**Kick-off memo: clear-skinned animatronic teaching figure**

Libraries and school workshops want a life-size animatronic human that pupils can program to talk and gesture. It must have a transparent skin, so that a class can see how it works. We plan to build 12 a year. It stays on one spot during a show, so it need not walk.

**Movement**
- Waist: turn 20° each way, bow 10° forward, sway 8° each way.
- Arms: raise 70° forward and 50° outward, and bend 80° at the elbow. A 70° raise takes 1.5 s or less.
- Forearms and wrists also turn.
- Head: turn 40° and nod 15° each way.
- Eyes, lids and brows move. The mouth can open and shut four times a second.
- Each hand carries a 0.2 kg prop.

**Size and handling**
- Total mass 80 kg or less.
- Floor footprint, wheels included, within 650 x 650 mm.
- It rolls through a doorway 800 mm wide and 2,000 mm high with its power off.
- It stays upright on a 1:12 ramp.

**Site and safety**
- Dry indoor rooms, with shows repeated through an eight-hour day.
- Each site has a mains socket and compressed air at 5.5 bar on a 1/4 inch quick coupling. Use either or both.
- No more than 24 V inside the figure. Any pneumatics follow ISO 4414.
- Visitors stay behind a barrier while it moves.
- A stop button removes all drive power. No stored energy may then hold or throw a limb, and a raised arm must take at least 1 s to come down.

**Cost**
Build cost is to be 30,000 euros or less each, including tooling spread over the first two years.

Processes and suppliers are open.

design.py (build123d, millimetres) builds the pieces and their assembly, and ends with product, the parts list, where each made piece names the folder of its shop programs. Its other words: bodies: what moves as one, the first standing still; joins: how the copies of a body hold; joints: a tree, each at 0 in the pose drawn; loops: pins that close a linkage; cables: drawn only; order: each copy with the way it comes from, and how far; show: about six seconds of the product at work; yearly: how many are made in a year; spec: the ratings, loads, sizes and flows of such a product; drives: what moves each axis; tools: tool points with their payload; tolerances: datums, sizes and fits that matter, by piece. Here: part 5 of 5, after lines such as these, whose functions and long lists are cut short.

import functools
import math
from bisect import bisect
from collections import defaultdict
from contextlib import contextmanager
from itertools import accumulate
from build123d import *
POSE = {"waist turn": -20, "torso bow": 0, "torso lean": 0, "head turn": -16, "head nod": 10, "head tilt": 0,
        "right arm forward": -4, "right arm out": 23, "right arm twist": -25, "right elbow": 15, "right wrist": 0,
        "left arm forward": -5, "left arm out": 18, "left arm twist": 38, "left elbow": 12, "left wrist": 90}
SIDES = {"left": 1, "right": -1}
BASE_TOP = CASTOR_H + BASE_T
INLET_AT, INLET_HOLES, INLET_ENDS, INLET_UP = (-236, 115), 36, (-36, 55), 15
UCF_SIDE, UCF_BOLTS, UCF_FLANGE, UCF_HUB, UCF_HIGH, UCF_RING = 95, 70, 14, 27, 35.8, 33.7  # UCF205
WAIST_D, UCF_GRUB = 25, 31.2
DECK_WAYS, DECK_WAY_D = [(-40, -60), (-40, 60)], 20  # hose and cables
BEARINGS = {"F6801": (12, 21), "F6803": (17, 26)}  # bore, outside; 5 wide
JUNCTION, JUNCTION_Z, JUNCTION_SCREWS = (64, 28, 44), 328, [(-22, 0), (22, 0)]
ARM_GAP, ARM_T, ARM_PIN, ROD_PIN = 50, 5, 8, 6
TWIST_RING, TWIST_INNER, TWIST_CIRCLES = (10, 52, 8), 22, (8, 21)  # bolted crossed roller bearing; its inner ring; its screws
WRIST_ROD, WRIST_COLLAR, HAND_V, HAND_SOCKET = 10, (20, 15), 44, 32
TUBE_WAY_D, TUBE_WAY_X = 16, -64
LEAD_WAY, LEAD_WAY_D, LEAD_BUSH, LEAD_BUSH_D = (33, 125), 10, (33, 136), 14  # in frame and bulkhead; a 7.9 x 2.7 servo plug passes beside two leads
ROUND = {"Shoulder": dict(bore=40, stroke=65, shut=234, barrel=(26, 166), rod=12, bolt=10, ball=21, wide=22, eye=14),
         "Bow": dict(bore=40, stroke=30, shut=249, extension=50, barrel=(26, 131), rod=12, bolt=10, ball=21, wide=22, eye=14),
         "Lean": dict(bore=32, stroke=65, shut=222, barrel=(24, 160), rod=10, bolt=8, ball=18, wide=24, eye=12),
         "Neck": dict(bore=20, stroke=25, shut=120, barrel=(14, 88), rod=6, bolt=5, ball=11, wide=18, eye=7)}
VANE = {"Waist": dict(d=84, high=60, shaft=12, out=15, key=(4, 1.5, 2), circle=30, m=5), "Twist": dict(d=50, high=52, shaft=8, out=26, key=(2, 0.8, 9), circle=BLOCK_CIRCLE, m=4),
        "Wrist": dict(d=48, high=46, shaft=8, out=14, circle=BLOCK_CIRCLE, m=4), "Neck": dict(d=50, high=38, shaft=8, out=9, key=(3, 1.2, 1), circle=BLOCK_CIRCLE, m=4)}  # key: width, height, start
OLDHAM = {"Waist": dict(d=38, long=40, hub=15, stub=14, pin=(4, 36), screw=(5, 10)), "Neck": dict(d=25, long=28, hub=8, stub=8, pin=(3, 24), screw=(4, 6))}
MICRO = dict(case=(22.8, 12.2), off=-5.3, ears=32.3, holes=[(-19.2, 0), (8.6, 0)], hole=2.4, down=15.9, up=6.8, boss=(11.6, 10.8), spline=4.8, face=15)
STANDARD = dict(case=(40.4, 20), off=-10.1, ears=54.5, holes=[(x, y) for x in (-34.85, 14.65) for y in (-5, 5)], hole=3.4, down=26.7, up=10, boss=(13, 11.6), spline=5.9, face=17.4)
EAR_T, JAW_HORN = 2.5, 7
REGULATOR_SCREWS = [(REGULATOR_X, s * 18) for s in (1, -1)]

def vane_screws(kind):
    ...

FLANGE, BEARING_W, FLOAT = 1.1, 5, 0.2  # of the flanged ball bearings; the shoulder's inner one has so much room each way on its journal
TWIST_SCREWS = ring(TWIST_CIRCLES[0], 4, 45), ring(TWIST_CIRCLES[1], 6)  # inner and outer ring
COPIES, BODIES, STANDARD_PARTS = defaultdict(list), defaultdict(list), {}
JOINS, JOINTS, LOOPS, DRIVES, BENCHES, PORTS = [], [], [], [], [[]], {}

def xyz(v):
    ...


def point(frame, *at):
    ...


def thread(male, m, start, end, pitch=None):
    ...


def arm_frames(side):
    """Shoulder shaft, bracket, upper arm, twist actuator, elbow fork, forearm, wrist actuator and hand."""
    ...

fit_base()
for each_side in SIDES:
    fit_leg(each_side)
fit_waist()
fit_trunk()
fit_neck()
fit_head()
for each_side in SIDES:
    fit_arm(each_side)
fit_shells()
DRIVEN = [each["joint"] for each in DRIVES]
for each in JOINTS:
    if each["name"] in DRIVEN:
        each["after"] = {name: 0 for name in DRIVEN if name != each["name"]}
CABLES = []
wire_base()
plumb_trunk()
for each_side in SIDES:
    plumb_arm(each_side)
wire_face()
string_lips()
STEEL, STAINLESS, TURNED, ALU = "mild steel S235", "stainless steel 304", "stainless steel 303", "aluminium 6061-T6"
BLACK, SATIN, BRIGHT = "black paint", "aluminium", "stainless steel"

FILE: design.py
MADE = {(STEEL, BLACK): ["Base plate"],
        (STAINLESS, BRIGHT): ["Sole", "Foot plate", "Shin plate", "Thigh plate", "Leg web", "Heel block", "Hip cap", "Seam tab"],
        (TURNED, BRIGHT): ["Waist shaft", "Shoulder shaft", "Neck shaft", "Wrist rod"],
        (ALU, BLACK): ["Deck", "Yoke block", "Yoke cheek", "Bow arm", "Lean arm", "Waist cross", "Spine foot", "Shoulder plate", "Neck yoke", "Neck cross", "Thigh stay"],
        (ALU, SATIN): ["Drive plate", "Spine plate", "Tie plate", "Top plate", "Valve plate", "Shoulder lever", "Shoulder bracket", "Upper arm plate", "Arm block", "Elbow fork",
                       "Forearm plate", "Neck post", "Neck plate", "Neck collar", "Skull foot", "Right skull plate", "Left skull plate", "Palate", "Brow plate", "Skull bulkhead",
                       "Neck ring", "Lower shell strut", "Upper shell strut"],
        ("PA12", "dark grey plastic"): ["Face frame", "Eye cradle", "Eye link", "Eye tie bar", "Cord grip", "Lip anchor"],
        ("PA12", "grey plastic"): ["Eyelids", "Jaw"],
        ("PA12", "white plastic"): ["Eyeball", "Upper teeth", "Lower teeth"],
        ("PA12", "black plastic"): ["Left brow", "Right brow"],
        ("clear resin", "clear"): ["Left hand", "Right hand"],
        ("PETG", "clear"): ["Chest shell", "Back shell", "Left leg front", "Left leg back", "Right leg front", "Right leg back", "Left shoe", "Right shoe", "Face shell", "Skull shell", "Chin shell"],
        ("FR4", "green plastic"): ["Servo board"]}
PIECES = {name: {"folder": name.lower().replace(" ", "_"), "material": material, "finish": finish} for (material, finish), names in MADE.items() for name in names}


def sold(name, parts):
    """A bought unit's pieces: material, finish, grams and threads."""
    for piece, (material, finish, grams, *threads) in parts.items():
        PIECES[piece] = {"bought": name, "material": material, "finish": finish, "grams": grams, **({"threads": threads} if threads else {})}


def tapped(m, spots, z, depth):
    return [thread(False, m, (x, y, z), (x, y, z + depth)) for x, y in spots]


for kind, grams in (("Shoulder", (330, 90, 230, 30)), ("Bow", (270, 90, 250, 30)), ("Lean", (230, 55, 150, 18)), ("Neck", (50, 14, 32, 6))):
    bore, piece = ROUND[kind]["bore"], f"{kind} cylinder"
    sold(f"round air cylinder {bore} x {ROUND[kind]['stroke']} with {'50 mm rod extension, ' * (kind == 'Bow')}end cushions, ball eyes, position sensor and meter-out flow-control elbows, {round(0.55 * math.pi * bore ** 2 / 4)} N at 5.5 bar",
         {f"{piece} barrel": (STAINLESS, "dark grey paint" if kind == "Lean" else BRIGHT, grams[0]), f"{piece} head": ("aluminium", BLACK, grams[1]),
          f"{piece} rod": (STAINLESS, "chrome", grams[2]), f"{piece} ball": ("bearing steel", "chrome", grams[3])})
sold("compact air cylinder 32 x 25 with end cushions, rear pivot, rod eye, position sensor and meter-out flow-control elbows, 442 N at 5.5 bar",
     {"Compact cylinder body": ("aluminium", SATIN, 225), "Compact cylinder rod": (STAINLESS, "chrome", 60)})
for kind, torque, finish, grams in (("Waist", 13, SATIN, (900, 130)), ("Twist", 3.7, "#8f8d90 paint", (390, 45)), ("Wrist", 1.5, BLACK, (190, 40)), ("Neck", 3.7, "dark grey paint", (180, 35))):
    size = VANE[kind]
    holes = tapped(size["m"], vane_screws(kind), *((0, -10) if kind == "Waist" else (-size["high"], 10))) + tapped(3, TWIST_SCREWS[1], 0, -8) * (kind == "Twist")
    sold(f"rotary vane air actuator {size['d']} x {size['high']}, {60 if kind == 'Waist' else 100} deg, {torque} N m at 5.5 bar, with position sensor and meter-out flow-control elbows",
         {f"{kind} actuator body": ("aluminium", finish, grams[0], *holes), f"{kind} actuator shaft": ("steel", "bright steel", grams[1])})
sold("hobby servo micro 13 g, digital with stall cut-off, metal gears, 6 V 0.8 A, 0.2 N m", {"Micro servo case": ("PA6", "black plastic", 12.7), "Micro servo spline": ("brass", "brass", 0.7, *tapped(2, [(0, 0)], MICRO["boss"][1] + 3, -5)),
                                                                 "Micro servo horn": ("POM", "white plastic", 1), "Micro servo long horn": ("POM", "white plastic", 1.1)})
sold("hobby servo standard 60 g, digital with stall cut-off, 6 V 2.6 A, 2 N m", {"Jaw servo case": ("PA6", "black plastic", 58),
                                                              "Jaw servo horn": ("aluminium", SATIN, 4, *tapped(3, [(0, JAW_HORN), (0, -JAW_HORN)], STANDARD["face"], -3))})
sold("glass cabochon 13 x 4, black", {"Pupil": ("glass", "black plastic", 1.1)})
sold("square four-bolt ball bearing unit for a 25 mm shaft, grub-screw locking, with two dowel holes", {"Bearing unit housing": ("cast iron", "#141a3a paint", 660),
                                                               "Bearing unit ring": ("bearing steel", "bright steel", 100, thread(False, 6, (WAIST_D / 2, 0, UCF_GRUB), (UCF_RING / 2, 0, UCF_GRUB)))})
sold("bolted crossed roller bearing 10 x 52 x 8, sealed, static 2.4 kN and 30 N m",
     {"Twist bearing outer ring": ("bearing steel", "bright steel", 95), "Twist bearing inner ring": ("bearing steel", "bright steel", 20, *tapped(3, TWIST_SCREWS[0], 0, -TWIST_RING[2]))})
for kind, torque, grams in (("Waist", 28, 90), ("Neck", 9, 27)):
    size = OLDHAM[kind]
    sold(f"Oldham coupling {size['d']} x {size['long']}, {torque} N m, for 1 mm offset and 3 deg, keyed {VANE[kind]['shaft']} and pinned {size['stub']} bores",
         {f"{kind} coupling": ("aluminium", SATIN, grams, thread(False, size["screw"][0], (VANE[kind]["shaft"] / 2, 0, size["hub"] / 2), (size["d"] / 2, 0, size["hub"] / 2)))})
for size, (bore, outside) in BEARINGS.items():
    sold(f"flanged ball bearing {size}-2RS, {bore} x {outside} x {BEARING_W}", {f"Bearing {size} outer ring": ("bearing steel", "bright steel", 5), f"Bearing {size} inner ring": ("bearing steel", "bright steel", 2.5)})
for bore, length in ((6, 6), (8, 10), (12, 12)):
    sold(f"flanged plain bush {bore} x {bore + 2} x {length}, plastic", {f"Bush {bore}": ("filled PA6 with solid lubricant", "dark grey plastic", bore / 12)})
for hole in (LEAD_BUSH_D, TUBE_WAY_D, DECK_WAY_D):
    sold(f"push-in nylon cable bush for a {hole} mm hole", {f"Cable bush {hole}": ("PA6", "black plastic", hole / 30)})
sold("swivel castor with side brake, top plate 64 x 40, 50 x 18 rubber, 40 kg", {"Castor plate": ("zinc steel", "zinc steel", 70), "Castor fork": ("zinc steel", "zinc steel", 85), "Castor wheel": ("rubber", "black rubber", 33)})
sold("push-button station, three 22 mm buttons, 24 V: reset, stop (NC), run",
     {"Station base": ("ABS", "black plastic", 80), "Station lid": ("ABS", "light grey plastic", 70), "Button bezel": ("zinc", "chrome", 45), "Amber button": ("PC", "#d8701c plastic", 4),
      "Red button": ("PC", "#d81840 plastic", 4), "Green button": ("PC", "#109070 plastic", 4)})
sold("enclosed power supply, double insulated, fused input, 24 V 4 A and 6 V 8 A fused outputs", {"Power supply": ("ABS V0", "black plastic", 520)})
sold("show player 24 V with memory card, DMX output, 15 W amplifier and stop relay", {"Show player": ("ABS V0", "black plastic", 260)})
sold("air inlet unit G1/4: quick coupling, venting hand shut-off, soft-start dump valve 24 V 2 W with silencer", {"Air inlet": ("aluminium", BLACK, 330)})
sold("miniature filter-regulator G1/8, 25 wide, 5 um, 450 l/min, relieving, with bowl, drain and gauge",
     {"Regulator": ("aluminium", "light grey paint", 130, *tapped(4, [(0, y) for _, y in REGULATOR_SCREWS], 0, 7))})
sold("valve manifold, 2 x 8 proportional valves 26 wide, 24 V 2.5 W each, that spring to both ports vented; sensor sockets, multipin plug, throttled silencer",
     {"Valve terminal": ("aluminium", "dark grey paint", 4300)})
sold("servo controller for 16 air axes, 24 V, DMX input, position feedback", {"Axis controller": ("ABS V0", "light grey plastic", 240)})
sold("junction box with 10 A terminal strip and four cable glands", {"Junction box": ("ABS V0", "black plastic", 70, *tapped(4, JUNCTION_SCREWS, 0, 9))})
sold("self-adhesive cable tie mount 19 x 19", {"Cable tie mount": ("PA6", "white plastic", 1)})
sold("round spacer 8 x 50, tapped M4 at both ends", {"Arm tie": ("aluminium", SATIN, 6, *tapped(4, [(0, 0)], 0, 12), *tapped(4, [(0, 0)], ARM_GAP, -12))})
for length in (25, 30):
    sold(f"shoulder screw ISO 7379 {ROD_PIN} x {length}, M5", {f"Shoulder screw {ROD_PIN}x{length}": ("steel", "blackened steel", length / 3, thread(True, 5, (0, 0, 0), (0, 0, -9.5)))})
sold("loudspeaker 140, 8 ohm, 15 W", {"Speaker": ("steel", BLACK, 620)})
sold("spacer sleeve 10.5 x 20 x 25", {"Spacer sleeve": ("aluminium", SATIN, 15)})
sold("weld nut DIN 929 M6, A2", {"Weld nut M6": (STAINLESS, BRIGHT, 3, *tapped(6, [(0, 0)], 0, 5))})
sold("urethane buffer 15 x 15 with M4 stud", {"Buffer": ("TPU", "black rubber", 5, thread(True, 4, (0, 0, 0), (0, 0, -8)))})
sold("shim ring DIN 988 12 x 18 x 1.9", {"Neck shim": ("steel", "bright steel", 1)})
sold("large washer ISO 7093 M6", {"Large washer M6": ("steel", "zinc steel", 2.8)})
sold("thread-forming shoulder screw 3 x 2.9, thread 2", {"Pivot screw": (STAINLESS, BRIGHT, 0.5, thread(True, 2, (0, 0, 0), (0, 0, -4), -0.6))})
sold("shoulder screw 5 x 16, M4", {"Jaw screw": ("steel", "blackened steel", 4, thread(True, 4, (0, 0, 0), (0, 0, -6)))})
PIECES.update(STANDARD_PARTS, **{"Washer M10": {"bought": "ISO7089 M10"}, "Lock nut M10": {"bought": "ISO7040 M10"}, "Thin nut M4": {"bought": "ISO4035 M4", "finish": "stainless steel"}})


HELD = dict.fromkeys(DRIVEN, 0)


def strike(seconds, **angles):
    HELD.update({(joint := name.replace("_", " ")): angle - POSE.get(joint, 0) for name, angle in angles.items()})
    return {"move": dict(HELD), "seconds": seconds}


product = {
    "name": "Clear-shelled animatronic figure",
    "yearly": 12,
    "pieces": PIECES,
    "bodies": dict(BODIES),
    "joins": JOINS,
    # The top plate is screwed to its four bearing plates, lined up on a mandrel, and the dowel holes are reamed through both; then the set is numbered
    # and parted, and the bearing plates' holes are eased to H7.
    "tolerances": {"together": [["Top plate", "Spine plate"], ["Top plate", "Shoulder plate"]]},
    "joints": JOINTS,
    "loops": LOOPS,
    "drives": DRIVES,  # a cylinder's peak is its weaker stroke at its shortest lever, and its rating about three quarters of that
    "tools": [{"on": f"{side.title()} hand-1", "at": xyz(point(arm_frames(side)[-1], 0, 0, -HAND_V - 100)), "payload_kg": 0.2} for side in SIDES],
    # Air, 0.55 MPa: yellow hose, inlet unit on the base (hand shut-off, soft-start dump valve), left leg, filter-regulator, green hose, valve terminal. Each of the
    #   16 air axes has a proportional valve there, two 4 mm tubes, and a 3 mm lead from its position sensor to that station's socket. No axis has a brake.
    #   A meter-out flow control in each actuator port is set so that its axis just reaches its listed speed with the valve wide open.
    # Mains ends in the power supply; its cord, like the air hose, is drawn only as far as the floor
    # 24 V 4 A: power supply, 7 mm cable, show player, 9 mm body cable, junction box, 5 mm cable, axis controller, which drives the valves (1.7 A) and reads
    #   the sensors by the 6 mm multipin cable. The dump valve (0.1 A) has its own 4 mm lead from the player.
    # 6 V 8 A: the same way to the junction box, and through the 12 mm loom to the servo board. Its six headers feed the jaw servo (2.6 A at stall, fuse 3 A)
    #   and five micro servos (0.8 A, fuse 1 A each) by three-core leads; a servo that stays stalled switches itself off.
    # DMX from the show player runs in the body cable to the junction box, and on to controller and board; audio likewise, then 4 mm to the loudspeaker.
    # The red button's contact holds the player's stop relay by the grey cable: it drops 6 V, the valves' 24 V and the dump valve. The supply is dumped, and every
    #   valve springs to the position that vents both sides of its actuator, each through its own flow control: no air stays shut in, each link can be moved by hand,
    #   and the figure sinks slowly onto its cushions. The amber button resets; the green one starts, with the valves live while the soft start raises the pressure.
    "cables": CABLES,
    "order": BENCHES[0],
    "show": [
        strike(0.7, head_nod=-8, head_turn=10, eyes_up=8, left_brow=12, right_brow=12, waist_turn=-5),
        strike(1.1, right_arm_forward=65, right_arm_out=40, right_elbow=90, right_arm_twist=0, right_wrist=60, torso_lean=-6, head_tilt=10, eyes_sideways=-20, jaw=16, waist_turn=15),
        strike(0.6, right_arm_twist=-40, right_wrist=10, jaw=2, eyelids=48, head_turn=-30),
        strike(0.7, right_arm_twist=20, right_wrist=80, jaw=18, eyelids=0, eyes_sideways=20, left_brow=-10, right_brow=-10, head_tilt=-8),
        strike(1.2, right_arm_forward=25, right_arm_out=35, right_elbow=60, right_arm_twist=-30, left_arm_forward=45, left_arm_out=45, left_elbow=70, left_arm_twist=-25, left_wrist=40,
               torso_lean=6, head_turn=30, jaw=6, eyes_up=-10),
        strike(1.0, torso_bow=13, torso_lean=0, head_nod=16, head_tilt=0, head_turn=0, waist_turn=0, left_arm_forward=20, left_arm_out=25, jaw=3, eyes_sideways=0),
        {"move": dict.fromkeys(DRIVEN, 0), "seconds": 1.2}],
    "spec": {"grams": 73000, "volts": 24,
             "flows": [{"of": "air", "bar": 5.5, "bore": 6,  # through the inlet unit; hoses and bought valves take it on from there
                        **{mouth: [INLET_AT[0] + x, INLET_AT[1], BASE_TOP + INLET_UP] for mouth, x in (("in", INLET_ENDS[0] + 2), ("out", INLET_ENDS[1] - 2))}}]},
}
